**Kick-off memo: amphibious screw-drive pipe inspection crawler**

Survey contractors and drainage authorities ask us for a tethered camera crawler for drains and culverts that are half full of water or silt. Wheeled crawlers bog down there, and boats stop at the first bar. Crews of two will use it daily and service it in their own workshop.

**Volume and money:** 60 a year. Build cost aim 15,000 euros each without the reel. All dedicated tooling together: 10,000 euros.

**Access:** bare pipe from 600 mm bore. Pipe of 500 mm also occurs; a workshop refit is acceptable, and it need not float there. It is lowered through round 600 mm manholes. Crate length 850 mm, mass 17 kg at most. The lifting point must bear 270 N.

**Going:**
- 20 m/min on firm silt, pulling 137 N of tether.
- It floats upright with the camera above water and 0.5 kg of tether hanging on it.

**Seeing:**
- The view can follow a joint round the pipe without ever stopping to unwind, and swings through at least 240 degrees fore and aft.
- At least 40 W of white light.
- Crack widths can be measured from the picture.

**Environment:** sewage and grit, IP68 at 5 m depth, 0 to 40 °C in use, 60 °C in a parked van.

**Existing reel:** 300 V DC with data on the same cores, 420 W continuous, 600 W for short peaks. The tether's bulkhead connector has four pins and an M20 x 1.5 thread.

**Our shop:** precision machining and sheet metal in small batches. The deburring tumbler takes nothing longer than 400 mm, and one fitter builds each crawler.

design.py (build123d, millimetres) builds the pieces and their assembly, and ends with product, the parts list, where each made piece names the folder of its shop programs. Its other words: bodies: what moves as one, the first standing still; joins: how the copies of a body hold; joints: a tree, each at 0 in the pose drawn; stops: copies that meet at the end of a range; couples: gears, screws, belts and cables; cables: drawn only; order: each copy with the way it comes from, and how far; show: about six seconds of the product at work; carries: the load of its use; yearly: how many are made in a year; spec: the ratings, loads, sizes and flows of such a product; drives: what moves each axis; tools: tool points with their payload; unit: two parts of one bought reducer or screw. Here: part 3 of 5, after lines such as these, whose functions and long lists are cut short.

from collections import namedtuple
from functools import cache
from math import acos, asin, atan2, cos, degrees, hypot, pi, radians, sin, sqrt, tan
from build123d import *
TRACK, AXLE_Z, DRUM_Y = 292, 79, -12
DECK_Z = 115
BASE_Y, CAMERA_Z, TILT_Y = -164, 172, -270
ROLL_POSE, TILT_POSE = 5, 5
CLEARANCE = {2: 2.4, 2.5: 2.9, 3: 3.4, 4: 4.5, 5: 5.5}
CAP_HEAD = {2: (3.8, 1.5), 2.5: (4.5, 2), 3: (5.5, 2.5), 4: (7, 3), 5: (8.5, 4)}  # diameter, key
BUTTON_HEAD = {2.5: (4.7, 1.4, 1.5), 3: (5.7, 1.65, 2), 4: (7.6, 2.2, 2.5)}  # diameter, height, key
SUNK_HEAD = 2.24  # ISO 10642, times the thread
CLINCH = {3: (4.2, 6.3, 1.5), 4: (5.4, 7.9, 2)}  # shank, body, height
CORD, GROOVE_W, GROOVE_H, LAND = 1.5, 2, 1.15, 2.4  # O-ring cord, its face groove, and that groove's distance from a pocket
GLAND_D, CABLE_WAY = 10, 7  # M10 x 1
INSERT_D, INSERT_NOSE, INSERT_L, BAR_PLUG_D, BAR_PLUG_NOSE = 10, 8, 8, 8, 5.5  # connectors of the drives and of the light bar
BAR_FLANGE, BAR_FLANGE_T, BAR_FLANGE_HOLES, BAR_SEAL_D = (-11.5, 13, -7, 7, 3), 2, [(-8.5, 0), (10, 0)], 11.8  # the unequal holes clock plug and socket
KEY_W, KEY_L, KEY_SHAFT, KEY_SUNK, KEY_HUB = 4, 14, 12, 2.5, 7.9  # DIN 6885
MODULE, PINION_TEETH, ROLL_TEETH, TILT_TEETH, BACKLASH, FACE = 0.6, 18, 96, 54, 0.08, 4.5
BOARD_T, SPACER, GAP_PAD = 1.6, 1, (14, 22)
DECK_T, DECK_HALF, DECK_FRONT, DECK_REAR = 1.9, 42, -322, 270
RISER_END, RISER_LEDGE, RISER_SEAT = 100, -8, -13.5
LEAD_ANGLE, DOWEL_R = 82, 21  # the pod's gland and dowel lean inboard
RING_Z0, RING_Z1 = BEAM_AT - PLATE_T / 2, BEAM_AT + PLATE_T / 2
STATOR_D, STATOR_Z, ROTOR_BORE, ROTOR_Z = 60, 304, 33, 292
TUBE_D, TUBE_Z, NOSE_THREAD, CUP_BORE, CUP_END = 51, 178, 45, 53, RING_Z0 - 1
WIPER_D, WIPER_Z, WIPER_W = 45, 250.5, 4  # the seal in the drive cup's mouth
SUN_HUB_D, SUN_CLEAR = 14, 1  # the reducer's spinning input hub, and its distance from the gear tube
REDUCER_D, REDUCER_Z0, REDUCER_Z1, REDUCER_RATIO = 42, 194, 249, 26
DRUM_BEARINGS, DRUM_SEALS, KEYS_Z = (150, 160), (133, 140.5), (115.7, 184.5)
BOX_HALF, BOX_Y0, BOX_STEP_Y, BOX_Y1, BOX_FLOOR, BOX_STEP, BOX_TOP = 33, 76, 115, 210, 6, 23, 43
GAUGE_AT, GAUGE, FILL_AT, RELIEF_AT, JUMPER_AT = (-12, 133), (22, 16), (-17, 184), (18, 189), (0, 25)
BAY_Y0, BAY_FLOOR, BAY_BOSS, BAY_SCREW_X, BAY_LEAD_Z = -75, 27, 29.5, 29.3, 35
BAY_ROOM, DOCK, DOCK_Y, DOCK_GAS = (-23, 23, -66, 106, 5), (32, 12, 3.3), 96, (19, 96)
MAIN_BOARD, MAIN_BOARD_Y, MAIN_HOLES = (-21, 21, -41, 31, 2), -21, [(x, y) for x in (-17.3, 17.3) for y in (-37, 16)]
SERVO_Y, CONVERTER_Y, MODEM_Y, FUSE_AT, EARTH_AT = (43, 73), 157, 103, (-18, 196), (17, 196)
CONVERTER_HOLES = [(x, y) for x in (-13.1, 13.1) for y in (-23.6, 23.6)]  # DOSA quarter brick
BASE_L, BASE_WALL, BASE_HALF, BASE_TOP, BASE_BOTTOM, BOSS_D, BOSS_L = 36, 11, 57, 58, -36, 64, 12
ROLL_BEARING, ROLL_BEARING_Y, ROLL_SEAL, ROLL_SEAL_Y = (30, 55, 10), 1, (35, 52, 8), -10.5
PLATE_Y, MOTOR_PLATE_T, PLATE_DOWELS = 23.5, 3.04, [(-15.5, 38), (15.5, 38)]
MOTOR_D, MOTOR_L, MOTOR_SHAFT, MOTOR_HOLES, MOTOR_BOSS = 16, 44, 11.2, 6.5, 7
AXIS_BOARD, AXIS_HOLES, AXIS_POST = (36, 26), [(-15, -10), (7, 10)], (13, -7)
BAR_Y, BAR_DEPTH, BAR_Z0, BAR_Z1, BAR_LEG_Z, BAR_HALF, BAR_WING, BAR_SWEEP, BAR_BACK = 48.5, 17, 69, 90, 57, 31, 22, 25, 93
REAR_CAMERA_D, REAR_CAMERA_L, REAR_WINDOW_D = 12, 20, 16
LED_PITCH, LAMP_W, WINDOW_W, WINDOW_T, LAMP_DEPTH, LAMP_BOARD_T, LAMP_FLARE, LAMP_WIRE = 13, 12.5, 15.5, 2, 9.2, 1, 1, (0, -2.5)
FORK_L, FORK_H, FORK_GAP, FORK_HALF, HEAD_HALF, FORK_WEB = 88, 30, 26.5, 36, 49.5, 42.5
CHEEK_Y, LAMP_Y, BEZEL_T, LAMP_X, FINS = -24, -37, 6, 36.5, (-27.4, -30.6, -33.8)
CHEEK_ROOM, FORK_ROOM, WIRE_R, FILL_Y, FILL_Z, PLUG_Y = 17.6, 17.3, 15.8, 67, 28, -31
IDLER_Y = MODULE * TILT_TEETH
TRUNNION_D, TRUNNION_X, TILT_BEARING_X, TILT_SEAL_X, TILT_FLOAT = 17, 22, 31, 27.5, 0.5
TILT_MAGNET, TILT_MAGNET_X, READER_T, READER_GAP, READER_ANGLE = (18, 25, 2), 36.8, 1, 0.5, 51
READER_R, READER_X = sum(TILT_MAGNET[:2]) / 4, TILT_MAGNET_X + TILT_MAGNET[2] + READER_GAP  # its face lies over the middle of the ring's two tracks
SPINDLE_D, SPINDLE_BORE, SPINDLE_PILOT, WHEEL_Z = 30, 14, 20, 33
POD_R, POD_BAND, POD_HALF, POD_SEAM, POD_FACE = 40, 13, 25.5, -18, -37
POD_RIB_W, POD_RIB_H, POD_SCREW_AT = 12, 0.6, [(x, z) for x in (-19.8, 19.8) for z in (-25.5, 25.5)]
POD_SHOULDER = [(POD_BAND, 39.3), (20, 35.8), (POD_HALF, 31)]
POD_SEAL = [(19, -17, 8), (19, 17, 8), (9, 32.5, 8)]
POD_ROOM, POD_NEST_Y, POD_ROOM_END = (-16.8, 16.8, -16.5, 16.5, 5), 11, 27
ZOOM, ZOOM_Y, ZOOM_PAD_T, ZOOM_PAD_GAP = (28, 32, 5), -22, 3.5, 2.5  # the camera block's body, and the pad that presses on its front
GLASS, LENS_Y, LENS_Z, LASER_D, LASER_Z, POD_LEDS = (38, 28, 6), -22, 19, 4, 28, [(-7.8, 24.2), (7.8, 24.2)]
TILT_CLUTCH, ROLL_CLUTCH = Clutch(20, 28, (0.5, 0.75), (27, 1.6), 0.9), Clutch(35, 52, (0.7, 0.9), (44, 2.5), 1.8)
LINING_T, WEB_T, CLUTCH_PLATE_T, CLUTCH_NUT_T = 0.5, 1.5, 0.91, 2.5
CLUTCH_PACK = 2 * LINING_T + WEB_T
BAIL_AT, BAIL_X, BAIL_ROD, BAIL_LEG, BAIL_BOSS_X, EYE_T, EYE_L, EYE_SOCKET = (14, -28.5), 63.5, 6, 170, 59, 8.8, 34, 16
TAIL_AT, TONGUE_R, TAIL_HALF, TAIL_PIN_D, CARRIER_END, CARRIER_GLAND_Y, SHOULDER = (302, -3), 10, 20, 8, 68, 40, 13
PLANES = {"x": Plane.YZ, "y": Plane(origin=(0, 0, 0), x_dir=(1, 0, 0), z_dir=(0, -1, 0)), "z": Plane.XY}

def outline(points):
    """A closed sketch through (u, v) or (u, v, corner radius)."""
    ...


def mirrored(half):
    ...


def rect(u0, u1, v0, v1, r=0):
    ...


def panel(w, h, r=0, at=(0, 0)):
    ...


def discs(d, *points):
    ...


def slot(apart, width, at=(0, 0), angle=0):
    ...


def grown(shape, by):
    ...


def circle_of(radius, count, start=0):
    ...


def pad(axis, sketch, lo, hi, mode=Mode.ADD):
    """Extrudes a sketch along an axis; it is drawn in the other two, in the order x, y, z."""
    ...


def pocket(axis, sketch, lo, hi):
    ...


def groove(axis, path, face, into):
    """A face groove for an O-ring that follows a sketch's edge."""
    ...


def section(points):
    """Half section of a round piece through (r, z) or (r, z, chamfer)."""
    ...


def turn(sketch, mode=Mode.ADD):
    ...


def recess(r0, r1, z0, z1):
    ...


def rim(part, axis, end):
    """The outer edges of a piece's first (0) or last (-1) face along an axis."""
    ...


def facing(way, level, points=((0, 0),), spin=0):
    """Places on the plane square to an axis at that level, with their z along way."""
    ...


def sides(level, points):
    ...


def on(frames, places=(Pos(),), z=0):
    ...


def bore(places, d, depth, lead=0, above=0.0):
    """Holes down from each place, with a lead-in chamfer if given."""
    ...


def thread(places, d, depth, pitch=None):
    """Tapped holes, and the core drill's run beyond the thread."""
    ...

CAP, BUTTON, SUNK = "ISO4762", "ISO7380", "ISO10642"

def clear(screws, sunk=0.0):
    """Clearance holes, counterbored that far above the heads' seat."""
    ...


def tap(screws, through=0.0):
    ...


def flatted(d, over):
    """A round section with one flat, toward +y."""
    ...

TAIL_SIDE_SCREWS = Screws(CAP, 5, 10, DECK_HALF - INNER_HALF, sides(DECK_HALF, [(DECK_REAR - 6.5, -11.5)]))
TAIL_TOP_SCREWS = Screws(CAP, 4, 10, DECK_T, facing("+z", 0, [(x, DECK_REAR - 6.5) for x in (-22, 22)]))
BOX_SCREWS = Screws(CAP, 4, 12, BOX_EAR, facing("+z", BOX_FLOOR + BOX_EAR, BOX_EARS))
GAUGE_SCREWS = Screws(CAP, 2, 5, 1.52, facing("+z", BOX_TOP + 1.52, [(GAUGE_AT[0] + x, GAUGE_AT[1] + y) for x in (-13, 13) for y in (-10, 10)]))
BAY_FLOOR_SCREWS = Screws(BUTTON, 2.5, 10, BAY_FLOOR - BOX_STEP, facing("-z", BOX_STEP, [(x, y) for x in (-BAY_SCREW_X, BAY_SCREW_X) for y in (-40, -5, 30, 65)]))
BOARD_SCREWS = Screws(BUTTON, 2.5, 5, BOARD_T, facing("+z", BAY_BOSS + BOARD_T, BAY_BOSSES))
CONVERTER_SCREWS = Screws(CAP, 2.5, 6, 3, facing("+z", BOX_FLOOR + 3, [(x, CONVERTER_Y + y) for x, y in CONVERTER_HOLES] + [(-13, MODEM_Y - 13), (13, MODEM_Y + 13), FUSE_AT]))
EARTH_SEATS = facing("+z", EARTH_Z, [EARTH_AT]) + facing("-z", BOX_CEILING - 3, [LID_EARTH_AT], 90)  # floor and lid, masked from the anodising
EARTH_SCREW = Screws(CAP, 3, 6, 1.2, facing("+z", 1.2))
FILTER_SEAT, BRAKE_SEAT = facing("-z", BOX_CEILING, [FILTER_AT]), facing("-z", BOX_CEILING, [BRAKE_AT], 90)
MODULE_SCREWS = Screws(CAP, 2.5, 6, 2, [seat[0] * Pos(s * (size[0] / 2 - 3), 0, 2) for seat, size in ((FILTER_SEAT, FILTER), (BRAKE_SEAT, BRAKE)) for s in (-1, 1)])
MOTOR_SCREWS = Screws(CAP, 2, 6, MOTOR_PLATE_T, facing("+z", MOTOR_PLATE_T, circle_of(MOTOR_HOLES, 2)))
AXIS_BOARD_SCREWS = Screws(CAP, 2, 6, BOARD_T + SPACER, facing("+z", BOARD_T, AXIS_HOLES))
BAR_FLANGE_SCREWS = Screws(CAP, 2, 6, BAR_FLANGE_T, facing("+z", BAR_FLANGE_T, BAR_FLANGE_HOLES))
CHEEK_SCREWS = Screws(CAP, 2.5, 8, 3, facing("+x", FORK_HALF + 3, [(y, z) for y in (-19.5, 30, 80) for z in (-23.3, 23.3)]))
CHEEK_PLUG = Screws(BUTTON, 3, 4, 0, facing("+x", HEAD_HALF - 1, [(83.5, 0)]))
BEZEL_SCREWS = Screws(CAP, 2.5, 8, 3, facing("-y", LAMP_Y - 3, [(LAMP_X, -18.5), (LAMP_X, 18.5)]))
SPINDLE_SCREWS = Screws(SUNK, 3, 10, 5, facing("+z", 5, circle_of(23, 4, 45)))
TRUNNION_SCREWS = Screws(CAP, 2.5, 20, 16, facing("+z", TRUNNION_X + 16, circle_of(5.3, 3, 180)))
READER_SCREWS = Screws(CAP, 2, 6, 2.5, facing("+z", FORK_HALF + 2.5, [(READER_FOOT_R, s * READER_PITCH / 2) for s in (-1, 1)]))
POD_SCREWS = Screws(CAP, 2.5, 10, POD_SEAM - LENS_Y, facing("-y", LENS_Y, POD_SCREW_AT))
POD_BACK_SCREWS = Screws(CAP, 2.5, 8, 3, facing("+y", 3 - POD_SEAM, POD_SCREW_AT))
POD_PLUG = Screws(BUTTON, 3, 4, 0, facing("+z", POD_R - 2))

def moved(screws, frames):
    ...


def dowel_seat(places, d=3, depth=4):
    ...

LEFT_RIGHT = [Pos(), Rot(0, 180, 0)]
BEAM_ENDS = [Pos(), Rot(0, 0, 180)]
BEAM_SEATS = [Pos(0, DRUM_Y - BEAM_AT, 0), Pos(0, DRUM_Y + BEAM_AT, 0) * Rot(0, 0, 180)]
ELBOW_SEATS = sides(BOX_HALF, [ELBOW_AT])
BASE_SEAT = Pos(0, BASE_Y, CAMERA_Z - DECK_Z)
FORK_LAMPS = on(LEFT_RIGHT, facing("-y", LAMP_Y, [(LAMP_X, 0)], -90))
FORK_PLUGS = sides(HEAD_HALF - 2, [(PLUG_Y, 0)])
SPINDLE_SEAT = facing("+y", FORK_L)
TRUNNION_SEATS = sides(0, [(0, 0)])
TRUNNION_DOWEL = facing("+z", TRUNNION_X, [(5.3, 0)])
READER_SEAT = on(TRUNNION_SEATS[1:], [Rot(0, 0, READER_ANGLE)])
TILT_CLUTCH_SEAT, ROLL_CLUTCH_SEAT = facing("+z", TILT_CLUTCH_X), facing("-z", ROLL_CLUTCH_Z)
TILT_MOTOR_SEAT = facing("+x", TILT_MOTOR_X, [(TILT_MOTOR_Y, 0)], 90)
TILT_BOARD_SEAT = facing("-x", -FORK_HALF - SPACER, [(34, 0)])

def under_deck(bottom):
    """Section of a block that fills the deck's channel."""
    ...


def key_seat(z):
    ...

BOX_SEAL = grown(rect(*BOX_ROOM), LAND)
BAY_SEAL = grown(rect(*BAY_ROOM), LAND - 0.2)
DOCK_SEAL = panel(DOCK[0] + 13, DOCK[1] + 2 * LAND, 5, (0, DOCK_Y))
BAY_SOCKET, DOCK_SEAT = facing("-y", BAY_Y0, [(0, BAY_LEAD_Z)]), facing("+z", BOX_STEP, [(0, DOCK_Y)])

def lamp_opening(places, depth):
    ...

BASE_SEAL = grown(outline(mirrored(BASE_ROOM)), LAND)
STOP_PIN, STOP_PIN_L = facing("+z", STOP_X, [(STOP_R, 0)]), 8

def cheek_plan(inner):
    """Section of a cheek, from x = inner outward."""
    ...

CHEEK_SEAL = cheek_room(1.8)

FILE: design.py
@cache
def make_lamp_bezel():
    corners = [(FORK_GAP - 2.5, FORK_H), (38, FORK_H), (HEAD_HALF, 13), (HEAD_HALF, -13), (38, -FORK_H), (FORK_GAP - 2.5, -FORK_H)]
    with BuildPart() as bezel:
        pad("y", outline(corners), LAMP_Y - BEZEL_T, LAMP_Y)
        chamfer(rim(bezel, Axis.Y, 0), 4.6)
        pad("y", cheek_plan(FORK_GAP), LAMP_Y - BEZEL_T, LAMP_Y, Mode.INTERSECT)
        lamp_opening(FORK_LAMPS[:1], BEZEL_T)
        clear(BEZEL_SCREWS, 4)
    return bezel.part


def pod_outline(y):
    """The pod's section at y, seen from the front."""
    z = lambda r: sqrt(r * r - y * y)
    with BuildSketch(mode=Mode.PRIVATE) as sketch:
        with BuildLine():
            shoulder = ThreePointArc(*[(x, z(r)) for x, r in POD_SHOULDER])
            Polyline(shoulder @ 1, (POD_HALF, 0), (0, 0), (0, z(POD_R)), (POD_BAND - 0.7, z(POD_R)), shoulder @ 0)
        make_face()
        mirror(about=Plane.YZ)
        mirror(about=Plane.XZ)
    return sketch.sketch


def pod_seal():
    return outline(mirrored([(x, -z, r) for x, z, r in POD_SEAL[:0:-1]] + POD_SEAL[1:]))


def pod_barrel(y0, y1):
    revolve(pod_outline(0) & rect(-POD_R, POD_R, 0, POD_R + 1), Axis.X)
    pad("x", rect(y0, y1, -POD_R - 1, POD_R + 1), -POD_R, POD_R, Mode.INTERSECT)


def pod_nose(radius):
    """Trims the pod's front, or a lens, to the barrel and to the rib that runs out at the lasers."""
    y = -sqrt(radius ** 2 - LASER_Z ** 2)
    with BuildPart(mode=Mode.PRIVATE) as nose:
        pad("x", discs(2 * radius), -POD_R, POD_R)
        pad("x", discs(2 * (radius + POD_RIB_H)) & outline([(0, 0), (y, LASER_Z), (-1.6 * POD_R, 0), (y, -LASER_Z)]), -POD_RIB_W / 2, POD_RIB_W / 2)
    add(nose.part, mode=Mode.INTERSECT)


@cache
def make_pod_shell():
    with BuildPart() as shell:
        pod_barrel(POD_SEAM, -POD_SEAM)
        for x in range(-9, 10, 3):
            pocket("z", rect(x - 0.9, x + 0.9, POD_SEAM, -POD_SEAM), POD_R - 2, POD_R)  # cooling ribs
        pocket("y", grown(pod_seal(), -2.2), POD_SEAM, POD_NEST_Y)
        pocket("y", grown(panel(*ZOOM), 0.05), POD_SEAM, POD_ROOM_END)  # locates and clocks the camera block
        dowel_seat(on(TRUNNION_SEATS, TRUNNION_DOWEL), 2.5, 3)
        for s in (-1, 1):
            groove("y", pod_seal(), s * POD_SEAM, s)
        bore(on(POD_PLUG.places, z=2), 7.6, 2)
        bore(sides(POD_HALF, [(0, 0)]), TRUNNION_D, POD_HALF - TRUNNION_X, 0.4)
        bore(facing("-x", -TRUNNION_X), 5.2, 6)
        tap(moved(TRUNNION_SCREWS, TRUNNION_SEATS), through=5.5)
        for screws in (POD_SCREWS, POD_BACK_SCREWS, POD_PLUG):
            tap(screws)
    return shell.part


@cache
def make_pod_back():
    with BuildPart() as back:
        pod_barrel(-POD_SEAM, POD_R + 1)
        pocket("y", grown(panel(*ZOOM), 0.3), -POD_SEAM, POD_ROOM_END)  # the camera block stands on its floor
        clear(POD_BACK_SCREWS, 10)
    return back.part


@cache
def make_pod_front():
    with BuildPart() as front:
        pad("y", pod_outline(POD_SEAM), POD_FACE, POD_SEAM)
        pod_nose(POD_R)
        pad("z", outline(mirrored([(21, POD_FACE), (POD_HALF + 1, POD_FACE + 5.5), (POD_HALF + 1, 0)])), -POD_R, POD_R, Mode.INTERSECT)
        pocket("y", panel(*GLASS), POD_FACE, POD_FACE + 2 * WINDOW_T)
        pocket("y", panel(GLASS[0] - 6, GLASS[1] - 6, 5), POD_FACE, POD_SEAM)
        pocket("y", rect(*POD_ROOM), ZOOM_Y - ZOOM_PAD_GAP, POD_SEAM)
        for s in (-1, 1):
            pocket("y", rect(-POD_BAND, POD_BAND, *sorted((s * LENS_Z, s * 2 * POD_R)), 2.5), POD_FACE, LENS_Y)
            bore(facing("-y", LENS_Y, [(0, s * LASER_Z)]), LASER_D + 0.02, 5)
            bore(facing("-y", LENS_Y, [(x, s * z) for x, z in POD_LEDS]), 2.2, 5)
        clear(POD_SCREWS, 16)
    return front.part


@cache
def make_pressure_pad():
    with BuildPart() as sheet:
        pad("z", panel(*ZOOM) - discs(21), 0, ZOOM_PAD_T)
    return sheet.part


@cache
def make_pod_lens():
    with BuildPart() as lens:
        pad("y", rect(0.2 - POD_BAND, POD_BAND - 0.2, LENS_Z + 0.2, 2 * POD_R, 2.5), POD_FACE, LENS_Y)
        pod_nose(POD_R - 0.1)
        pocket("y", discs(6.4, (0, LASER_Z)), POD_FACE, LENS_Y)
        pocket("y", discs(6.8, *POD_LEDS), LENS_Y - 3, LENS_Y)
    return lens.part


@cache
def make_window_bezel():
    with BuildPart() as bezel:
        pad("z", grown(panel(*GLASS), -0.1), 0, WINDOW_T + 0.5)
        pocket("z", panel(GLASS[0] - 7.5, GLASS[1] - 7, 3.3), 0, WINDOW_T + 0.5)
        chamfer(bezel.faces().sort_by(Axis.Z)[-1].inner_wires()[0].edges(), 1.5)
    return bezel.part


@cache
def make_fill_cap():
    with BuildPart() as cap:
        turn(section([(0, -6), (6, -6, 0.7), (6, -2), (5.3, -2), (5.3, 0), (13, 0, 0.5), (13, 10, 1.2), (0, 10)]))  # M12 x 1
        recess(11.8, 13, 5.5, 7)
        pocket("z", discs(5, *circle_of(14.3, 10)), 0, 10)
    return cap.part


# ================ Bail and tail
@cache
def make_bail():  # cold-drawn rod +C800, proof stress 500 MPa; twice the robot's weight on its crown puts 270 MPa into it
    start = EYE_SOCKET - EYE_L
    with BuildPart() as bail:
        with BuildLine() as path:
            Line((-BAIL_X, start), (-BAIL_X, -BAIL_LEG))
            CenterArc((0, -BAIL_LEG), BAIL_X, 180, 180)
            Line((BAIL_X, -BAIL_LEG), (BAIL_X, start))
        with BuildSketch(Plane((-BAIL_X, start, 0), z_dir=(0, 1, 0))):
            Circle(BAIL_ROD / 2)
        sweep(path=path.wire())
    return bail.part


@cache
def make_bail_eye():
    with BuildPart() as eye:
        pad("x", discs(13) + outline([(0, -6.5), (0, 6.5), (4 - EYE_L, 6.5), (-EYE_L, 5), (-EYE_L, -5), (4 - EYE_L, -6.5)]), -EYE_T / 2, EYE_T / 2)
        bore(facing("+x", EYE_T / 2), 7, EYE_T)
        bore(facing("-y", -EYE_L), BAIL_ROD + 0.1, EYE_SOCKET + 0.5)
    return eye.part

@cache
def make_bail_pin():
    neck = BAIL_X + EYE_T / 2 + 0.1 - BAIL_BOSS_X
    with BuildPart() as pin:
        turn(section([(0, -9), (2.5, -9, 0.6), (2.5, -1.6), (1.9, -1.6), (1.9, 0), (3.46, 0), (3.46, neck), (6.75, neck), (6.75, neck + 3.5, 0.5), (0, neck + 3.5)]))  # M5
        pocket("z", panel(16, 1.8), neck + 2.3, neck + 3.5)
    return pin.part


@cache
def make_tail_bracket():
    y, z = TAIL_AT
    front, floor = DRUM_Y + RING_Z1 + 0.3, z - TONGUE_R
    with BuildPart() as bracket:
        pad("y", outline(under_deck(-18)), front, DECK_REAR)
        pad("x", outline([(DECK_REAR - 1, -18), (y + 11.5, -18, 2), (y + 11.5, z + SHOULDER, 12.4), (DECK_REAR + 0.3, z + SHOULDER, 1), (DECK_REAR + 0.3, -DECK_T), (DECK_REAR - 1, -DECK_T)]), -TAIL_HALF, TAIL_HALF)
        pocket("z", rect(-TONGUE_R - 0.1, TONGUE_R + 0.1, y - TONGUE_R - 4, y + 30, 3.3), floor, z + SHOULDER)
        bore(facing("+x", TAIL_HALF, [TAIL_AT]), TAIL_PIN_D, 2 * TAIL_HALF)
        tap(TAIL_SIDE_SCREWS)
        tap(TAIL_TOP_SCREWS)
    return bracket.part


CARRIER_GLAND, CARRIER_SOCKET = facing("+x", TAIL_HALF, [(CARRIER_GLAND_Y, 2)]), facing("+y", CARRIER_END, [(0, 2)])


@cache
def make_tail_carrier():
    with BuildPart() as carrier:
        pad("z", outline(mirrored([(17, SHOULDER, 2), (TAIL_HALF, 24, 3), (TAIL_HALF, 54, 3), (15, 60, 3.3), (15, CARRIER_END, 1)])), -15, 20)
        pad("x", outline([(0, -15), (0, 17), (37.5, 17), (37.5, 20), (54, 20), (58, 17, 6.5), (CARRIER_END, 17), (CARRIER_END, -15)]), -TAIL_HALF, TAIL_HALF, Mode.INTERSECT)
        pad("z", discs(19, (0, SHOULDER + 10)), 17, 22)
        bore(facing("+z", 22, [(0, SHOULDER + 10)]), 10.5, 3)
        pad("x", discs(2 * TONGUE_R) + rect(0, SHOULDER + 1, -TONGUE_R, TONGUE_R), -TONGUE_R, TONGUE_R)
        bore(facing("+x", TONGUE_R), TAIL_PIN_D + 0.1, 2 * TONGUE_R)
        thread(CARRIER_SOCKET, 20, 13, 1.5)
        bore(CARRIER_SOCKET, 18.5, 36)
        bore(CARRIER_GLAND, GLAND_D, TAIL_HALF - 7)
    return carrier.part


@cache
def make_tail_pin():
    r = TAIL_PIN_D / 2 - 0.02
    with BuildPart() as pin:
        turn(section([(0, -TAIL_HALF - 3), (r, -TAIL_HALF - 3, 0.6), (r, TAIL_HALF), (6, TAIL_HALF), (6, TAIL_HALF + 2.5, 0.6), (0, TAIL_HALF + 2.5)]))
        recess(3, r, -TAIL_HALF - 0.9, -TAIL_HALF - 0.1)  # DIN 6799
    return pin.part


# ================ Bought parts
BEARINGS = {"688": (8, 16, 5), "6001": (12, 28, 8), "6003": (17, 35, 10), "6803": (17, 26, 5), "CRB3010": ROLL_BEARING}
GLAND_THREAD, GLAND_L, SOCKET_THREAD, SOCKET_L = 5, 14, 11, 17
PLUG_BEND, PLUG_TAIL = 14, 15  # the camera's angled plug
SLIP_RING_L, ZOOM_FRONT, LASER_L = 19.5, POD_FACE + 4.5, 8


def hexagon(across):
    with BuildSketch(mode=Mode.PRIVATE) as sketch:
        RegularPolygon(across / 2, 6, major_radius=False)
    return sketch.sketch


@cache
def make_screw(kind, d, length):
    tip = [(0, -length), (d / 2, -length, 0.12 * d)]
    with BuildPart() as screw:
        if kind == CAP:
            (head, key), top, socket = CAP_HEAD[d], d, 0.55 * d
            turn(section([*tip, (d / 2, 0), (head / 2, 0), (head / 2, top, 0.1 * d), (0, top)]))
        elif kind == BUTTON:
            head, top, key = BUTTON_HEAD[d]
            socket = 0.6 * top
            with BuildSketch(PLANES["y"]):
                with BuildLine():
                    edge = Polyline((0.2 * head, top), (0, top), (0, -length), (0.38 * d, -length), (d / 2, 0.12 * d - length), (d / 2, 0), (head / 2, 0), (head / 2, 0.15 * top))
                    RadiusArc(edge @ 1, edge @ 0, -0.55 * head)
                make_face()
            revolve(axis=Axis.Z)
        else:
            head, top, key, socket = SUNK_HEAD * d, 0, BUTTON_HEAD[d][2], 0.44 * d
            turn(section([*tip, (d / 2, (d - head) / 2), (head / 2, 0), (0, 0)]))
        pocket("z", hexagon(key), top - socket, top)
    return screw.part


@cache
def make_test_plug():
    with BuildPart() as plug:
        turn(section([(0, -4), (2, -4, 0.5), (2, 0), (4.2, 0), (4.2, 2.8, 0.6), (0, 2.8)]))
        pad("z", hexagon(7), -4, 2.8, Mode.INTERSECT)
        pocket("z", panel(1, 9), 1.8, 2.8)
    return plug.part


@cache
def make_clinch_nut(d):
    shank, body, height = CLINCH[d]
    with BuildPart() as nut:
        turn(outline([(d / 2, -0.9), (shank / 2, -0.9), (shank / 2, 0), (body / 2, 0), (body / 2, height), (d / 2, height)]))
    return nut.part


@cache
def make_ring(inside, outside, height):
    """Washers, spacers, ring magnets and round windows."""
    with BuildPart() as ring:
        turn(rect(inside / 2, outside / 2, 0, height))
    return ring.part


@cache
def make_dowel(d, length):
    with BuildPart() as dowel:
        turn(section([(0, 0), (d / 2, 0, 0.1 * d), (d / 2, length, 0.1 * d), (0, length)]))
    return dowel.part


@cache
def make_key():
    with BuildPart() as key:
        pad("x", slot(KEY_L - KEY_W, KEY_W, angle=90), KEY_SHAFT / 2 - KEY_SUNK, KEY_SHAFT / 2 - KEY_SUNK + KEY_W)
    return key.part


@cache
def make_inner_ring(size):
    d, outer, width = BEARINGS[size]
    return make_ring(d, d + 0.32 * (outer - d), width)


@cache
def make_outer_ring(size):
    d, outer, width = BEARINGS[size]
    r = (d + 0.32 * (outer - d) + 0.5) / 2
    with BuildPart() as ring:
        turn(section([(r, 0), (outer / 2, 0, 0.3), (outer / 2, width, 0.3), (r, width)]))
    return ring.part


@cache
def make_shaft_seal(d, outer, width):
    """Its air side lies on z = 0."""
    r, room, lip = d / 2 - 0.05, (outer - d) / 2 + 0.05, min(width, (outer - d) / 2)
    case = [(0.93, 0), (1, 0.1), (1, 0.9), (0.93, 1), (0.76, 1), (0.72, 0.95), (0.72, 0.28)]
    edge = [(0.3, 0.28), (0.25, 0.42), (0.4, 0.6), (0.4, 0.85), (0.3, 0.95), (0.23, 0.95), (0, 0.72), (0.2, 0.28), (0.22, 0)]
    with BuildPart() as seal:
        turn(outline([(r + a * room, b * width) for a, b in case] + [(r + a * lip, b * width) for a, b in edge]))
    return seal.part


@cache
def make_two_way_seal(d, outer, width):
    """Two lips back to back: one holds the water out, the other the gas in."""
    r, room = d / 2 - 0.05, (outer - d) / 2 + 0.05
    half = [(1, 0.1), (0.93, 0), (0.76, 0), (0.72, 0.05), (0.72, 0.4), (0.35, 0.4), (0.4, 0.1), (0.25, 0.02), (0, 0.15), (0.2, 0.42)]
    with BuildPart() as seal:
        turn(outline([(r + a * room, b * width) for a, b in half] + [(r + a * room, (1 - b) * width) for a, b in reversed(half)]))
    return seal.part


@cache
def make_wiper():
    """Its lip stands outward, and toward the water."""
    r, lip = WIPER_D / 2, CUP_BORE / 2 + 0.05
    with BuildPart() as seal:
        turn(outline([(r, 0), (lip - 0.9, 0), (lip - 0.7, 1.2), (lip, 2.7), (lip - 0.8, 3.7), (lip - 1.6, 3.4), (lip - 1.7, 1.2), (r + 1.1, 1.2), (r + 1.1, WIPER_W), (r, WIPER_W)]))
    return seal.part


@cache
def make_o_ring(d, cord):
    with BuildPart() as ring:
        Torus((d + cord) / 2, cord / 2)
    return ring.part


SEAL_PATHS = {"Housing": (BOX_SEAL, CORD), "Bay": (BAY_SEAL, CORD), "Dock": (DOCK_SEAL, CORD), "Base": (BASE_SEAL, CORD), "Cheek": (CHEEK_SEAL, CORD), "Camera": (pod_seal(), CORD), "Lamp": (slot(LED_PITCH, (LAMP_W + WINDOW_W) / 2), 1)}


@cache
def make_laid_o_ring(name):
    """An O-ring as it lies in its groove."""
    path, cord = SEAL_PATHS[name][0].faces()[0].outer_wire(), SEAL_PATHS[name][1]
    with BuildPart() as ring:
        with BuildSketch(Plane(path @ 0, x_dir=(0, 0, 1), z_dir=path % 0)):
            Circle(cord / 2)
        sweep(path=path, transition=Transition.ROUND)
    return ring.part


@cache
def make_shaft_circlip():
    with BuildPart() as clip:
        pad("z", (discs(19.9, (0, 0.45)) + (rect(-5, 5, -12, -5) & discs(23.8))) - discs(16.2) - rect(-1.65, 1.65, -13, 0) - discs(1.7, (-3.35, -9.6), (3.35, -9.6)), 0, 1)
    return clip.part


@cache
def make_bore_circlip():
    with BuildPart() as clip:
        pad("z", discs(37) - (discs(31.6, (0, -0.7)) - rect(-8.5, 8.5, -19, -12)) - rect(-3.4, 3.4, -19, 0) - discs(2.5, (-5.9, -14.4), (5.9, -14.4)), 0, 1.5)
    return clip.part


@cache
def make_e_clip():
    with BuildPart() as clip:
        pad("z", discs(12) - discs(6) - outline([(0, 0), (2, -2.63), (7, -4), (7, 4), (2, 2.63)]), 0, 0.7)
    return clip.part


@cache
def make_stator():
    with BuildPart() as stack:
        pad("z", discs(STATOR_D) - discs(43), 0, 10)
        with Locations((0, 0, 5)):
            with PolarLocations(21.5, 18):
                Box(2.4, 1.2, 10, mode=Mode.SUBTRACT)
    return stack.part


@cache
def make_windings():
    with BuildPart() as windings:
        turn(section([(22.8, 0), (22.8, -4.5, 1.3), (28.2, -4.5, 1.3), (28.2, 0)]))
        turn(section([(22.8, 10), (22.8, 14.5, 1.3), (28.2, 14.5, 1.3), (28.2, 10)]))
        pad("z", (discs(55) - discs(43.8)) & rect(-30, 0, -30, 30), 14.5, 15.7)  # Hall sensors' board
    return windings.part


@cache
def make_rotor():
    with BuildPart() as rotor:
        pad("z", discs(41.8) - discs(ROTOR_BORE), -2, 12)
        with Locations((0, 0, 5)):
            with PolarLocations(20.9, 20):
                Box(4.8, 0.5, 14, mode=Mode.SUBTRACT)
    return rotor.part


REDUCER_HOLES = circle_of(12, 4, 45)


@cache
def make_reducer_case():
    z0, z1, r = REDUCER_Z0, REDUCER_Z1, REDUCER_D / 2
    with BuildPart() as case:
        turn(section([(6.1, z0), (r, z0, 0.8), (r, z1, 0.8), (SUN_HUB_D / 2 + 0.1, z1), (SUN_HUB_D / 2 + 0.1, z1 - 12), (16.5, z1 - 12), (16.5, z0 + 8), (6.1, z0 + 8)]))
        bore(facing("+z", z1, REDUCER_HOLES), 3, 9)
    return case.part


@cache
def make_reducer_carrier():
    with BuildPart() as carrier:
        turn(section([(0, REDUCER_Z0 - 18), (KEY_SHAFT / 2 - 0.01, REDUCER_Z0 - 18, 0.5), (KEY_SHAFT / 2 - 0.01, REDUCER_Z0 + 8.1), (16, REDUCER_Z0 + 8.1), (16, REDUCER_Z1 - 20.1), (0, REDUCER_Z1 - 20.1)]))
        key_seat(KEYS_Z[1])
    return carrier.part


@cache
def make_reducer_sun():
    with BuildPart() as sun:
        turn(outline([(0, REDUCER_Z1 - 20), (9, REDUCER_Z1 - 20), (9, REDUCER_Z1 - 12.1), (SUN_HUB_D / 2, REDUCER_Z1 - 12.1), (SUN_HUB_D / 2, REDUCER_Z1), (0, REDUCER_Z1)]))
        pocket("z", flatted(8, 7.02), REDUCER_Z1 - 9, REDUCER_Z1)
    return sun.part


@cache
def make_gear_motor():
    r = MOTOR_D / 2
    with BuildPart() as motor:
        turn(section([(0, -MOTOR_L), (r - 0.3, -MOTOR_L, 0.5), (r - 0.3, -20), (r, -20), (r, 0, 0.3), (MOTOR_BOSS / 2, 0), (MOTOR_BOSS / 2, 1.5), (1.55, 1.5), (1.55, -3), (3.05, -3), (3.05, -5.1), (0, -5.1)]))
        bore(facing("+z", 0, circle_of(MOTOR_HOLES, 2)), 2, 4)
    return motor.part


@cache
def make_gear_motor_shaft():
    with BuildPart() as shaft:
        turn(outline([(0, -5.05), (3, -5.05), (3, -3.05), (1.5, -3.05), (1.5, MOTOR_SHAFT), (0, MOTOR_SHAFT)]))
        pocket("z", rect(-2, 2, 1, 2), 3, MOTOR_SHAFT)
    return shaft.part


@cache
def make_slip_ring():
    with BuildPart() as capsule:
        turn(section([(2.55, -SLIP_RING_L), (6.25, -SLIP_RING_L, 0.5), (6.25, 0), (11, 0), (11, 2), (0, 2), (0, -3), (3.55, -3), (3.55, 2 - SLIP_RING_L), (2.55, 2 - SLIP_RING_L)]))
        pocket("z", discs(CLEARANCE[2], *circle_of(8.8, 2, 90)), 0, 2)
    return capsule.part


@cache
def make_slip_ring_rotor():
    with BuildPart() as rotor:
        turn(section([(0, -SLIP_RING_L - 6), (2.5, -SLIP_RING_L - 6, 0.5), (2.5, 2.05 - SLIP_RING_L), (3.5, 2.05 - SLIP_RING_L), (3.5, -3.05), (0, -3.05)]))
    return rotor.part


@cache
def make_angle_reader():
    with BuildPart() as reader:
        pad("z", panel(4, 6, 0.5), 0, READER_T)
    return reader.part


@cache
def make_gland():
    with BuildPart() as gland:
        turn(section([(3.1, -GLAND_THREAD), (GLAND_D / 2, -GLAND_THREAD, 0.5), (GLAND_D / 2, 0), (6.9, 0, 0.4), (6.9, 3, 0.6), (5, 3), (5, 4.5), (6.9, 4.5, 0.6), (6.9, 10), (6, 10.6), (5.8, GLAND_L, 1.4), (3.1, GLAND_L)]))
        pad("z", hexagon(12), -GLAND_THREAD, GLAND_L, Mode.INTERSECT)
    return gland.part


@cache
def make_tether_socket():
    with BuildPart() as socket:
        turn(section([(0, -SOCKET_THREAD), (10, -SOCKET_THREAD, 1), (10, 0), (13.8, 0, 0.5), (13.8, 5, 1.2), (10.5, 5), (10.5, SOCKET_L, 0.8), (7.5, SOCKET_L), (7.5, 7), (0, 7)]))
        pad("z", hexagon(24), -SOCKET_THREAD, SOCKET_L, Mode.INTERSECT)
        pad("z", discs(1.6, *circle_of(3.8, 4)), 7, SOCKET_L - 3)
    return socket.part


@cache
def make_motor_socket():
    with BuildPart() as socket:
        turn(section([(0, -INSERT_L), (INSERT_D / 2, -INSERT_L, 0.4), (INSERT_D / 2, 0), (INSERT_NOSE / 2 + 0.1, 0, 0.3), (INSERT_NOSE / 2 + 0.1, -5), (0, -5)]))
        pad("z", rect(INSERT_NOSE / 2 - 0.7, INSERT_NOSE / 2 + 0.3, -0.6, 0.6), -5, -0.5)  # key
    return socket.part


@cache
def make_motor_plug():
    with BuildPart() as plug:
        turn(section([(0, -4.5), (INSERT_NOSE / 2, -4.5, 0.4), (INSERT_NOSE / 2, 0.2), (INSERT_D / 2, 0.2), (INSERT_D / 2, 2.5, 0.3), (0, 2.5)]))
        pocket("z", rect(INSERT_NOSE / 2 - 0.8, INSERT_D, -0.7, 0.7), -4.5, 0)
    return plug.part


def dock_section(by):
    return grown(panel(*DOCK), by)


@cache
def make_dock_socket():
    """The face of the housing's step lies on z = 0."""
    with BuildPart() as socket:
        pad("z", dock_section(-0.05), -4, 0)
        pad("z", dock_section(1), -5.5, -4)
        pocket("z", dock_section(-1), -4, 0)
    return socket.part


@cache
def make_dock_plug():
    top = BAY_FLOOR - BOX_STEP
    with BuildPart() as plug:
        pad("z", dock_section(-1.3), -3.6, 0.3)
        chamfer(rim(plug, Axis.Z, 0), 0.8)
        pad("z", dock_section(-0.05), 0.3, top)
        pad("z", dock_section(1), top, top + 1.5)
    return plug.part


@cache
def make_link_socket():
    with BuildPart() as socket:
        turn(section([(0, -GLAND_THREAD), (GLAND_D / 2, -GLAND_THREAD, 0.5), (GLAND_D / 2, 0), (6.9, 0, 0.4), (6.9, 3, 0.6), (GLAND_D / 2, 3), (GLAND_D / 2, 9, 0.5), (3.6, 9), (3.6, 4), (0, 4)]))
        pad("z", hexagon(12), -GLAND_THREAD, 9, Mode.INTERSECT)
    return socket.part


@cache
def make_link_plug():
    """Angled; its lead leaves along +y."""
    with BuildPart() as plug:
        turn(section([(GLAND_D / 2, 3.5), (6.5, 3.5, 0.5), (6.5, 10.5, 0.5), (5, 10.5), (5, PLUG_BEND + 5, 1.5), (0, PLUG_BEND + 5), (0, 4.5), (3.5, 4.5), (3.5, 9), (GLAND_D / 2, 9)]))
        pad("y", discs(6.5, (0, PLUG_BEND)), 0, PLUG_TAIL)
    return plug.part


def bar_flange(shank):
    pad("z", rect(*BAR_FLANGE) - discs(CLEARANCE[BAR_FLANGE_SCREWS.d], *BAR_FLANGE_HOLES), 0, BAR_FLANGE_T)
    turn(section([(0, -shank), (BAR_PLUG_D / 2 - 0.02, -shank, 0.5), (BAR_PLUG_D / 2 - 0.02, 0), (0, 0)]))


@cache
def make_bar_socket():
    floor = BAR_FLANGE_T - 6
    with BuildPart() as socket:
        bar_flange(8)
        bore(facing("+z", BAR_FLANGE_T), BAR_PLUG_NOSE + 0.1, BAR_FLANGE_T - floor, 0.3)
        pad("z", rect(BAR_PLUG_NOSE / 2 - 0.5, BAR_PLUG_NOSE / 2 + 0.2, -0.5, 0.5), floor, floor + 2.5)  # key, below the seal's land
    return socket.part


@cache
def make_bar_plug():
    reach = BAR_Z0 - BASE_TOP - BAR_FLANGE_T
    with BuildPart() as plug:
        bar_flange(4)
        turn(section([(0, 0), (BAR_PLUG_D / 2, 0), (BAR_PLUG_D / 2, reach - 0.5), (BAR_PLUG_NOSE / 2, reach - 0.5), (BAR_PLUG_NOSE / 2, reach + 5.3, 0.4), (0, reach + 5.3)]))
        pocket("z", rect(BAR_PLUG_NOSE / 2 - 0.6, BAR_PLUG_D, -0.6, 0.6), reach + 3.2, reach + 5.3)
    return plug.part


@cache
def make_drum_plug():
    with BuildPart() as plug:
        turn(section([(0, -8), (GLAND_D / 2, -8, 0.6), (GLAND_D / 2, 0, 0.3), (0, 0)]))
        pocket("z", hexagon(5), -4, 0)
    return plug.part


@cache
def make_module(length, width, height):
    """A potted block with a foot at each end."""
    with BuildPart() as block:
        pad("z", panel(length, width, 3) - discs(CLEARANCE[2.5], (3 - length / 2, 0), (length / 2 - 3, 0)), 0, 2)
        pad("z", panel(length - 12, width, 1), 2, height)
    return block.part


@cache
def make_relief_valve():
    with BuildPart() as valve:
        turn(section([(0, -8), (GLAND_D / 2, -8, 0.6), (GLAND_D / 2, 0), (6.5, 0), (6.5, 10, 0.8), (0, 10)]))
        bore([Rot(0, 0, a) * facing("+x", 6.5, [(0, 5)])[0] for a in (120, 300)], 2.5, 3)  # vents
    return valve.part


@cache
def make_fill_valve():
    with BuildPart() as valve:
        turn(section([(0, -11.5), (6, -11.5, 0.6), (6, -6.5, 0.4), (2, -6.5), (2, -9.5), (0.7, -9.5), (0.7, -7), (0, -7)]))
        pocket("z", panel(13, 1.5) - discs(3), -8, -6.5)
    return valve.part


@cache
def make_converter():
    with BuildPart() as brick:
        pad("z", panel(36.8, 57.9, 2) - discs(3.1, *CONVERTER_HOLES), 0, 3)
        pad("z", panel(36.8, 41, 1) + panel(18, 57.9, 1), 3, 12.7)
    return brick.part


@cache
def make_fuse_holder():
    with BuildPart() as holder:
        pad("z", rect(-3.5, 28, -5, 5, 1) - discs(CLEARANCE[2.5]), 0, 3)
        pad("z", rect(3.5, 28, -5, 5, 1), 3, 11)
    return holder.part


@cache
def make_earth_lug():
    with BuildPart() as lug:
        pad("z", discs(5.7) + rect(-1.7, 1.7, -5, 0) - discs(3.2), 0, 0.8)
        pad("y", discs(3.4, (0, 1.7)) - discs(1.8, (0, 1.7)), -9, -4.5)
    return lug.part


@cache
def make_gap_pad():
    """Free; it is squeezed to a spacer's height."""
    with BuildPart() as sheet:
        pad("z", panel(*GAP_PAD, 1), -SPACER - 0.1, 0.1)
    return sheet.part


@cache
def make_grommet():
    with BuildPart() as grommet:
        turn(section([(1.5, -1), (4.2, -1, 0.6), (4.2, 0), (3, 0), (3, MOTOR_PLATE_T), (4.2, MOTOR_PLATE_T), (4.2, MOTOR_PLATE_T + 1, 0.6), (1.5, MOTOR_PLATE_T + 1)]))
    return grommet.part


@cache
def make_spring_washer(washer, gap):
    """Waved higher than the gap in which it sits."""
    steps = 12 * washer.waves
    level = lambda k: (gap - washer.t + (washer.height - washer.t) * cos(2 * pi * washer.waves * k / steps)) / 2
    with BuildPart() as spring:
        with BuildLine(mode=Mode.PRIVATE):
            rims = [Spline(*[(*p, level(k)) for k, p in enumerate(circle_of(d / 2, steps))], periodic=True) for d in (washer.inside, washer.outside)]
        extrude(Face.make_surface_from_curves(*rims), amount=washer.t, dir=(0, 0, 1))
    return spring.part


@cache
def make_disc_spring(clutch):
    """Coned higher than the gap in which it sits; its rim bears on the plate, its bore on the nut."""
    (t, gap), r, outer, more = clutch.spring, clutch.thread / 2 + 0.25, clutch.outer / 2 - 0.25, 0.12
    with BuildPart() as spring:
        turn(outline([(r, gap + more - t), (outer, -more), (outer, t - more), (r, gap + more)]))
    return spring.part


@cache
def make_modem():
    with BuildPart() as modem:
        pad("z", panel(34, 34, 2) - discs(CLEARANCE[2.5], (-13, -13), (13, 13)), 0, 3)
        pad("z", panel(19, 30, 1), 3, 8)
    return modem.part


@cache
def make_servo_drive():
    with BuildPart() as drive:
        pad("z", panel(42, 28, 2) - discs(2.7, (-17, 0), (17, 0)), 0, BOARD_T)
        pad("z", panel(26, 26, 1), BOARD_T, 8)
    return drive.part


@cache
def make_display():
    with BuildPart() as display:
        pad("z", panel(GAUGE[0] - 6, GAUGE[1] - 6, 3), -5, 0)
    return display.part


@cache
def make_reflector():
    with BuildPart() as reflector:
        turn(outline([(2.7, 0), (5.75, 0), (5.75, 6), (5.3, 6), (4.4, 3), (2.7, 0.6)]))
    return reflector.part


@cache
def make_zoom_block():
    with BuildPart() as block:
        pad("y", panel(*ZOOM), ZOOM_Y, POD_ROOM_END)
        chamfer(rim(block, Axis.Y, -1), 0.8)
        pad("y", discs(20), ZOOM_FRONT, ZOOM_Y)
        bore(facing("-y", ZOOM_FRONT), 15, 1.5, 0.8)
    return block.part


@cache
def make_glass():
    with BuildPart() as glass:
        pad("z", grown(panel(*GLASS), -0.2), 0, WINDOW_T)
    return glass.part


@cache
def make_lamp_window():
    with BuildPart() as window:
        pad("z", slot(LED_PITCH, WINDOW_W - 0.4), -WINDOW_T, 0)
    return window.part


@cache
def make_heater():
    with BuildPart() as film:
        pad("z", panel(GLASS[0] - 7, GLASS[1] - 7, 4.5) - panel(GLASS[0] - 11, GLASS[1] - 10, 3), -0.3, 0)
    return film.part


@cache
def make_laser():
    with BuildPart() as laser:
        turn(section([(0, 0), (LASER_D / 2, 0), (LASER_D / 2, LASER_L, 0.3), (1.2, LASER_L), (1.2, LASER_L - 1), (0, LASER_L - 1)]))
    return laser.part


@cache
def make_pod_led():
    with BuildPart() as led:
        turn(outline([(0, 0), (3.2, 0), (3.2, 1), (1.6, 1), (1.6, 2.6, 1.4), (0, 2.6)]))
    return led.part


@cache
def make_rear_camera():
    with BuildPart() as camera:
        turn(section([(0, -REAR_CAMERA_L), (REAR_CAMERA_D / 2, -REAR_CAMERA_L, 0.4), (REAR_CAMERA_D / 2, 0, 0.8), (3.5, 0), (3, -0.8), (0, -0.8)]))
    return camera.part


# ================ Places and order of assembly
PLACES, BODIES, JOINS, STANDARD = {}, {"frame": []}, [], {}
HERE, FLIP = [Pos()], Rot(180, 0, 0)
UP, DOWN, AFT, FORE, LEFT, RIGHT = (0, 0, 1), (0, 0, -1), (0, 1, 0), (0, -1, 0), (1, 0, 0), (-1, 0, 0)
SCREW_NAMES = {CAP: "Cap screw", BUTTON: "Button screw", SUNK: "Countersunk screw"}
SEATED = GROOVE_H / 2  # middle of an O-ring, from the face of its groove


def at(z=0.0, x=0.0, y=0.0):
    return [Pos(x, y, z)]


def heading(place, way):
    return tuple(round(v, 5) + 0.0 for v in (place * Pos(way)).position - place.position)


class Bench:
    """A subassembly with a frame of its own. Each call adds copies, and the step in which they go on; way is where they come from, in their own frame."""

    def __init__(self, name, frame, body="frame"):
        self.name, self.frame, self.body, self.steps = name, frame, body, []

    def add(self, piece, place, body=None):
        PLACES.setdefault(piece, []).append(self.frame * place)
        name = f"{piece}-{len(PLACES[piece])}"
        BODIES.setdefault(body or self.body, []).append(name)
        return name

    def step(self, names, place, way, travel):
        self.steps.append({"put": names, "from": heading(self.frame * place, way), "travel": travel} if self.steps else {"put": names})

    def put(self, piece, places=HERE, way=UP, travel=40, body=None, **joins):
        names, ways = [self.add(piece, place, body) for place in places], {}
        for name, place in zip(names, places):
            ways.setdefault(heading(place, way), (place, []))[1].append(name)
        for place, alike in ways.values():
            self.step(alike, place, way, travel)
        for kind, others in joins.items():
            JOINS.extend([name, others[k * len(others) // len(names)], kind] for k, name in enumerate(names))
        return names

    def unit(self, parts, place, way=UP, travel=40):
        """The parts of one bought unit, as (piece, body, turn about z)."""
        names = [self.add(piece, place * Rot(0, 0, spin), body) for piece, body, spin in parts]
        self.step(names, place, way, travel)
        return names

    def bearing(self, size, place, inner, outer, way=UP, travel=40):
        if size.isdigit():
            STANDARD[f"Bearing {size} inner ring"] = STANDARD[f"Bearing {size} outer ring"] = f"BEARING {size}"
        return self.unit([(f"Bearing {size} inner ring", inner, 0), (f"Bearing {size} outer ring", outer, 0)], place, way, travel)

    def screw(self, screws, frames=HERE, travel=None, body=None):
        name = f"{SCREW_NAMES[screws.kind]} M{screws.d}x{screws.length}"
        STANDARD[name] = f"{screws.kind} M{screws.d}x{screws.length}"
        return self.put(name, on(frames, screws.places), UP, travel or screws.length + 20, body)

    def o_ring(self, d, cord, places, way=UP, travel=20, body=None):
        STANDARD[f"O-ring {d}x{cord}"] = f"ORING {d}x{cord}"
        return self.put(f"O-ring {d}x{cord}", places, way, travel, body)

    def dowel(self, d, length, places, depth, seat):
        STANDARD[f"Dowel {d}x{length}"] = f"ISO2338 {d}x{length}"
        self.put(f"Dowel {d}x{length}", on(places, z=-depth), travel=length + 10, press=seat)

    def clinch(self, screws, sheet):
        STANDARD[f"Clinch nut M{screws.d}"] = f"CLINCH M{screws.d}"
        self.put(f"Clinch nut M{screws.d}", on(screws.places, [Pos(0, 0, -screws.grip) * FLIP]), travel=10, press=sheet)

    def lamps(self, places, housing):
        boards = self.put("Lamp board", on(places, z=-LAMP_DEPTH), glue=housing)  # by an insulating adhesive that conducts heat
        self.put("Reflector", on(places, [Pos(s * LED_PITCH / 2, 0, LAMP_BOARD_T - LAMP_DEPTH) for s in (-1, 1)]), glue=boards)
        self.put("Lamp O-ring", on(places, z=-WINDOW_T - 0.39))
        self.put("Lamp window", places)

    def board(self, piece, screws, seat):
        self.put("Board spacer", on(seat, screws.places, -screws.grip), travel=15)
        self.put(piece, seat, travel=15)
        self.screw(screws, seat)

    def gear_motor(self, seat, body, spin, travel):
        unit = self.unit([("Gear motor", self.body, 0), ("Gear motor shaft", body, spin)], seat[0], DOWN, travel)
        self.screw(MOTOR_SCREWS, seat)
        return unit[1:]

    def take(self, other, way=UP, travel=60):
        """Sets a finished subassembly in; way is in this bench's frame."""
        self.steps.append({"group": other.name, "steps": other.steps})
        self.steps.append({"put": [f"@{other.name}"], "from": heading(self.frame, way), "travel": travel})


def pressed(*pairs):
    JOINS.extend([a, b, "press"] for a, b in pairs)


CHASSIS = Pos(0, 0, DECK_Z)
BASE_FRAME = CHASSIS * BASE_SEAT
HEAD_FRAME = Pos(0, TILT_Y, CAMERA_Z) * Rot(0, ROLL_POSE, 0)
POD_FRAME = HEAD_FRAME * Rot(TILT_POSE, 0, 0)
TAIL_FRAME = CHASSIS * Pos(0, *TAIL_AT)
CORNERS = on(BEAM_SEATS, BEAM_ENDS)  # front left, front right, rear right, rear left
SIDES = {"left": 1, "right": -1}
DRIVE_FRAMES = {side: Pos(s * TRACK / 2, DRUM_Y, AXLE_Z) * Rot(-90, 0, 0) for side, s in SIDES.items()}
POD_TURNS = {"left": Rot(0, 0, 180 + LEAD_ANGLE), "right": Rot(0, 0, -LEAD_ANGLE)}


def bail_angle(reach, drop):
    """How far below level the bail's rod meets an edge that far from its pins."""
    return degrees(atan2(drop, reach) - asin(BAIL_ROD / 2 / hypot(reach, drop)))


BAIL_PIVOT = BASE_FRAME * Pos(0, *BAIL_AT)
BAIL_POSE = bail_angle(BAIL_PIVOT.position.Y - DRUM_Y + RING_Z1, BAIL_PIVOT.position.Z - DECK_Z - RISER_LEDGE)
BAIL_FRAME = BAIL_PIVOT * Rot(BAIL_POSE, 0, 0)
BAIL_SWING = round(180 + BAIL_POSE - degrees(asin((DECK_Z + BOX_TOP + BAIL_ROD / 2 - BAIL_PIVOT.position.Z) / (BAIL_LEG + sqrt(BAIL_X ** 2 - (BOX_HALF - 1) ** 2)))), 1)


def earth(bench, seat):
    bench.put("Toothed lock washer", seat, travel=20)
    bench.put("Earth lug", on(seat, z=0.4), travel=20)
    bench.screw(EARTH_SCREW, seat)


def rear_housing():
    """Its sockets and gland go into the lid first; the lid lies beside the floor while their leads are connected."""
    lid = Bench("housing lid", CHASSIS)
    housing = lid.put("Rear housing")
    pane = at(BOX_TOP - WINDOW_T, *GAUGE_AT)
    window = lid.put("Gauge window", pane, glue=housing)
    lid.put("Pressure display", pane, DOWN, glue=window)
    lid.put("Gauge frame")
    lid.screw(GAUGE_SCREWS)
    fill(lid, facing("+z", BOX_TOP, [FILL_AT]))
    lid.put("Relief valve", facing("+z", BOX_TOP, [RELIEF_AT]))
    lid.put("Motor socket", ELBOW_SEATS, glue=housing)
    lid.put("Dock socket", DOCK_SEAT, DOWN, glue=housing)
    lid.put("Gland", facing("+y", BOX_Y1, [JUMPER_AT]))
    lid.put("Line filter", FILTER_SEAT)
    lid.put("Brake clamp", BRAKE_SEAT)
    lid.screw(MODULE_SCREWS, travel=40)
    earth(lid, EARTH_SEATS[1:])
    box = Bench("rear housing", CHASSIS)
    box.put("Housing floor")
    box.put("Converter", at(BOX_FLOOR, 0, CONVERTER_Y))
    box.put("Modem", at(BOX_FLOOR, 0, MODEM_Y))
    box.put("Fuse holder", at(BOX_FLOOR, *FUSE_AT))
    box.screw(CONVERTER_SCREWS)
    earth(box, EARTH_SEATS[:1])
    box.put("Housing O-ring", at(BOX_FLOOR - SEATED))
    box.take(lid)
    box.screw(BOX_SCREWS)
    return box


def fill(bench, port):
    bench.put("Fill valve", port)
    bench.o_ring(11.5, CORD, on(port, z=-SEATED))
    bench.put("Fill cap", port)


def bay():
    """Wired and closed on the bench; it plugs into the rear housing as it is set down."""
    bench = Bench("bay", CHASSIS)
    floor = bench.put("Bay floor")
    bench.put("Dock plug", DOCK_SEAT, glue=floor)
    bench.put("Main board", at(BAY_BOSS, 0, MAIN_BOARD_Y))
    seats = [Pos(0, y, BAY_BOSS) for y in SERVO_Y]
    bench.put("Gap pad", seats, glue=floor)
    bench.put("Motor drive", seats)
    bench.screw(BOARD_SCREWS)
    lid = Bench("bay lid", CHASSIS)
    lid.put("Bay")
    lid.put("Link socket", BAY_SOCKET)
    lid.put("Bay O-ring", at(BAY_FLOOR + SEATED), DOWN)
    bench.take(lid)
    bench.screw(BAY_FLOOR_SCREWS)
    return bench

def tilt_pod():
    face = facing("-y", POD_FACE + 2 * WINDOW_T)
    front = Bench("pod front", POD_FRAME, "pod")
    frame = front.put("Pod front")
    glass = front.put("Camera glass", face, glue=frame)
    front.put("Window heater", face, DOWN, glue=glass)
    front.put("Window bezel", on(face, z=WINDOW_T), glue=frame)
    front.put("Pod LED", on(LEFT_RIGHT, facing("-y", LENS_Y, POD_LEDS)), glue=frame)  # the glue also pots their leads in the holes
    lasers = on(LEFT_RIGHT, facing("-y", LENS_Y, [(0, LASER_Z)]))
    front.put("Laser window", lasers, glue=frame)
    front.put("Laser", on(lasers, z=-LASER_L), DOWN, glue=frame)  # held parallel on a target at 1 m while the glue sets
    front.put("Pod lens", LEFT_RIGHT, FORE, glue=frame)
    front.put("Pressure pad", facing("+y", ZOOM_Y - ZOOM_PAD_GAP), glue=frame)  # adhesive-backed
    pod = Bench("pod", POD_FRAME, "pod")
    shell = pod.put("Pod shell")
    pod.dowel(2.5, 6, on(TRUNNION_SEATS, TRUNNION_DOWEL), 3, shell)
    pod.screw(POD_PLUG)
    pod.put("Camera O-ring", facing("+y", -POD_SEAM - SEATED))
    pod.put("Pod back", way=AFT)
    pod.screw(POD_BACK_SCREWS)
    pod.put("Zoom camera", way=FORE, travel=70)
    pod.put("Camera O-ring", facing("-y", POD_SEAM + SEATED))
    pod.take(front, FORE)
    pod.screw(POD_SCREWS)
    return pod


def slip_clutch(bench, axis, clutch, seat):
    """Stacked dry on its boss; the nut is turned until the wheel slips at its torque."""
    bench.put(f"{axis} lining", seat, travel=20)
    bench.put(f"{axis} wheel", way=heading(seat[0], UP), travel=20)
    bench.put(f"{axis} lining", on(seat, z=CLUTCH_PACK - LINING_T), travel=20)
    bench.put(f"{axis} clutch plate", on(seat, z=CLUTCH_PACK), travel=20)
    bench.put(f"{axis} disc spring", on(seat, z=CLUTCH_PACK + CLUTCH_PLATE_T), travel=20)
    bench.put(f"{axis} clutch nut", on(seat, z=CLUTCH_PACK + CLUTCH_PLATE_T + clutch.spring[1]), travel=20)


def trunnion_group(piece, seat):
    """The bearing is pressed on by its inner ring; its outer ring slides into the fork."""
    bench = Bench(piece.lower(), POD_FRAME * seat, "pod")
    stub = bench.put(piece)
    inner, _ = bench.bearing("6803", Pos(0, 0, TILT_BEARING_X), "pod", "fork", DOWN, 20)
    bench.o_ring(15, 1, at(TRUNNION_X + 1.85), DOWN)
    pressed((inner, *stub))
    if piece == "Gear trunnion":
        bench.put("Stop pin", on(STOP_PIN, z=-STOP_PIN_L), press=stub)
        slip_clutch(bench, "Tilt", TILT_CLUTCH, TILT_CLUTCH_SEAT)
    else:
        bench.put("Tilt magnet", at(TILT_MAGNET_X), glue=stub)
    return bench


def cheek(bench, side):
    bench.put("Cheek O-ring", on(side, facing("+x", FORK_HALF - SEATED)), body="fork")
    bench.put("Cheek cover", side, LEFT, body="fork")
    bench.screw(CHEEK_SCREWS, side, body="fork")
    bench.screw(CHEEK_PLUG, side, body="fork")


def head():
    bench = Bench("head", HEAD_FRAME, "fork")
    fork = bench.put("Fork")
    bench.put("Tilt seal", sides(TILT_SEAL_X, [(0, 0)]), press=fork)
    bench.put("Tilt spring washer", on(TRUNNION_SEATS[1:], z=TILT_BEARING_X - TILT_FLOAT))
    pod = tilt_pod()  # its leads end in two-way plugs, which pass through the wire trunnion
    bench.take(pod, FORE, 110)
    for piece, seat in zip(("Gear trunnion", "Wire trunnion"), TRUNNION_SEATS):
        bench.take(trunnion_group(piece, seat), heading(seat, UP))
    tilted = [Rot(TILT_POSE, 0, 0) * seat for seat in TRUNNION_SEATS]
    bench.screw(TRUNNION_SCREWS, tilted, body="pod")
    reader = Bench("tilt reader", HEAD_FRAME * READER_SEAT[0], "fork")
    reader.put("Angle reader", facing("-z", READER_X + READER_T, [(READER_R, 0)]), glue=reader.put("Reader bracket"))
    bench.take(reader, RIGHT)
    bench.screw(READER_SCREWS, READER_SEAT)
    spin = TILT_POSE * TILT_TEETH / PINION_TEETH - 90
    shaft = bench.gear_motor(TILT_MOTOR_SEAT, "tilt pinion", spin, 90)
    bench.put("Pinion", on(TILT_MOTOR_SEAT, [Pos(0, 0, MOTOR_SHAFT - FACE) * Rot(0, 0, spin)]), body="tilt pinion", glue=shaft)
    bench.dowel(4, 12, facing("+x", FORK_HALF, [(IDLER_Y, 0)]), 6, fork)
    bench.put("Idler", facing("+x", 0, [(IDLER_Y, 0)], 180 / TILT_TEETH - TILT_POSE), body="idler")
    bench.put("Board spacer", on(TILT_BOARD_SEAT, at(-SPACER, *AXIS_POST)), travel=15, glue=fork)  # backs the sockets in the board's free corner
    bench.board("Axis board", AXIS_BOARD_SCREWS, TILT_BOARD_SEAT)
    bench.lamps(FORK_LAMPS, fork)
    bench.put("Lamp bezel", LEFT_RIGHT, FORE)
    bench.screw(BEZEL_SCREWS, LEFT_RIGHT)
    bench.put("Test plug", FORK_PLUGS)
    cheek(bench, LEFT_RIGHT[:1])
    fill(bench, facing("+z", FILL_Z, [(0, FILL_Y)]))
    bench.o_ring(24, CORD, on(SPINDLE_SEAT, z=-SEATED))
    spindle = bench.put("Spindle", SPINDLE_SEAT)
    bench.screw(SPINDLE_SCREWS, SPINDLE_SEAT, 50)
    bench.put("Slip ring coupling", on(SPINDLE_SEAT, z=WHEEL_Z - 13), press=spindle)
    return bench


def bar_connector(bench, piece, seat):
    bench.o_ring(BAR_PLUG_D, CORD, on(seat, z=-SEATED))
    bench.put(piece, seat)
    bench.screw(BAR_FLANGE_SCREWS, seat)
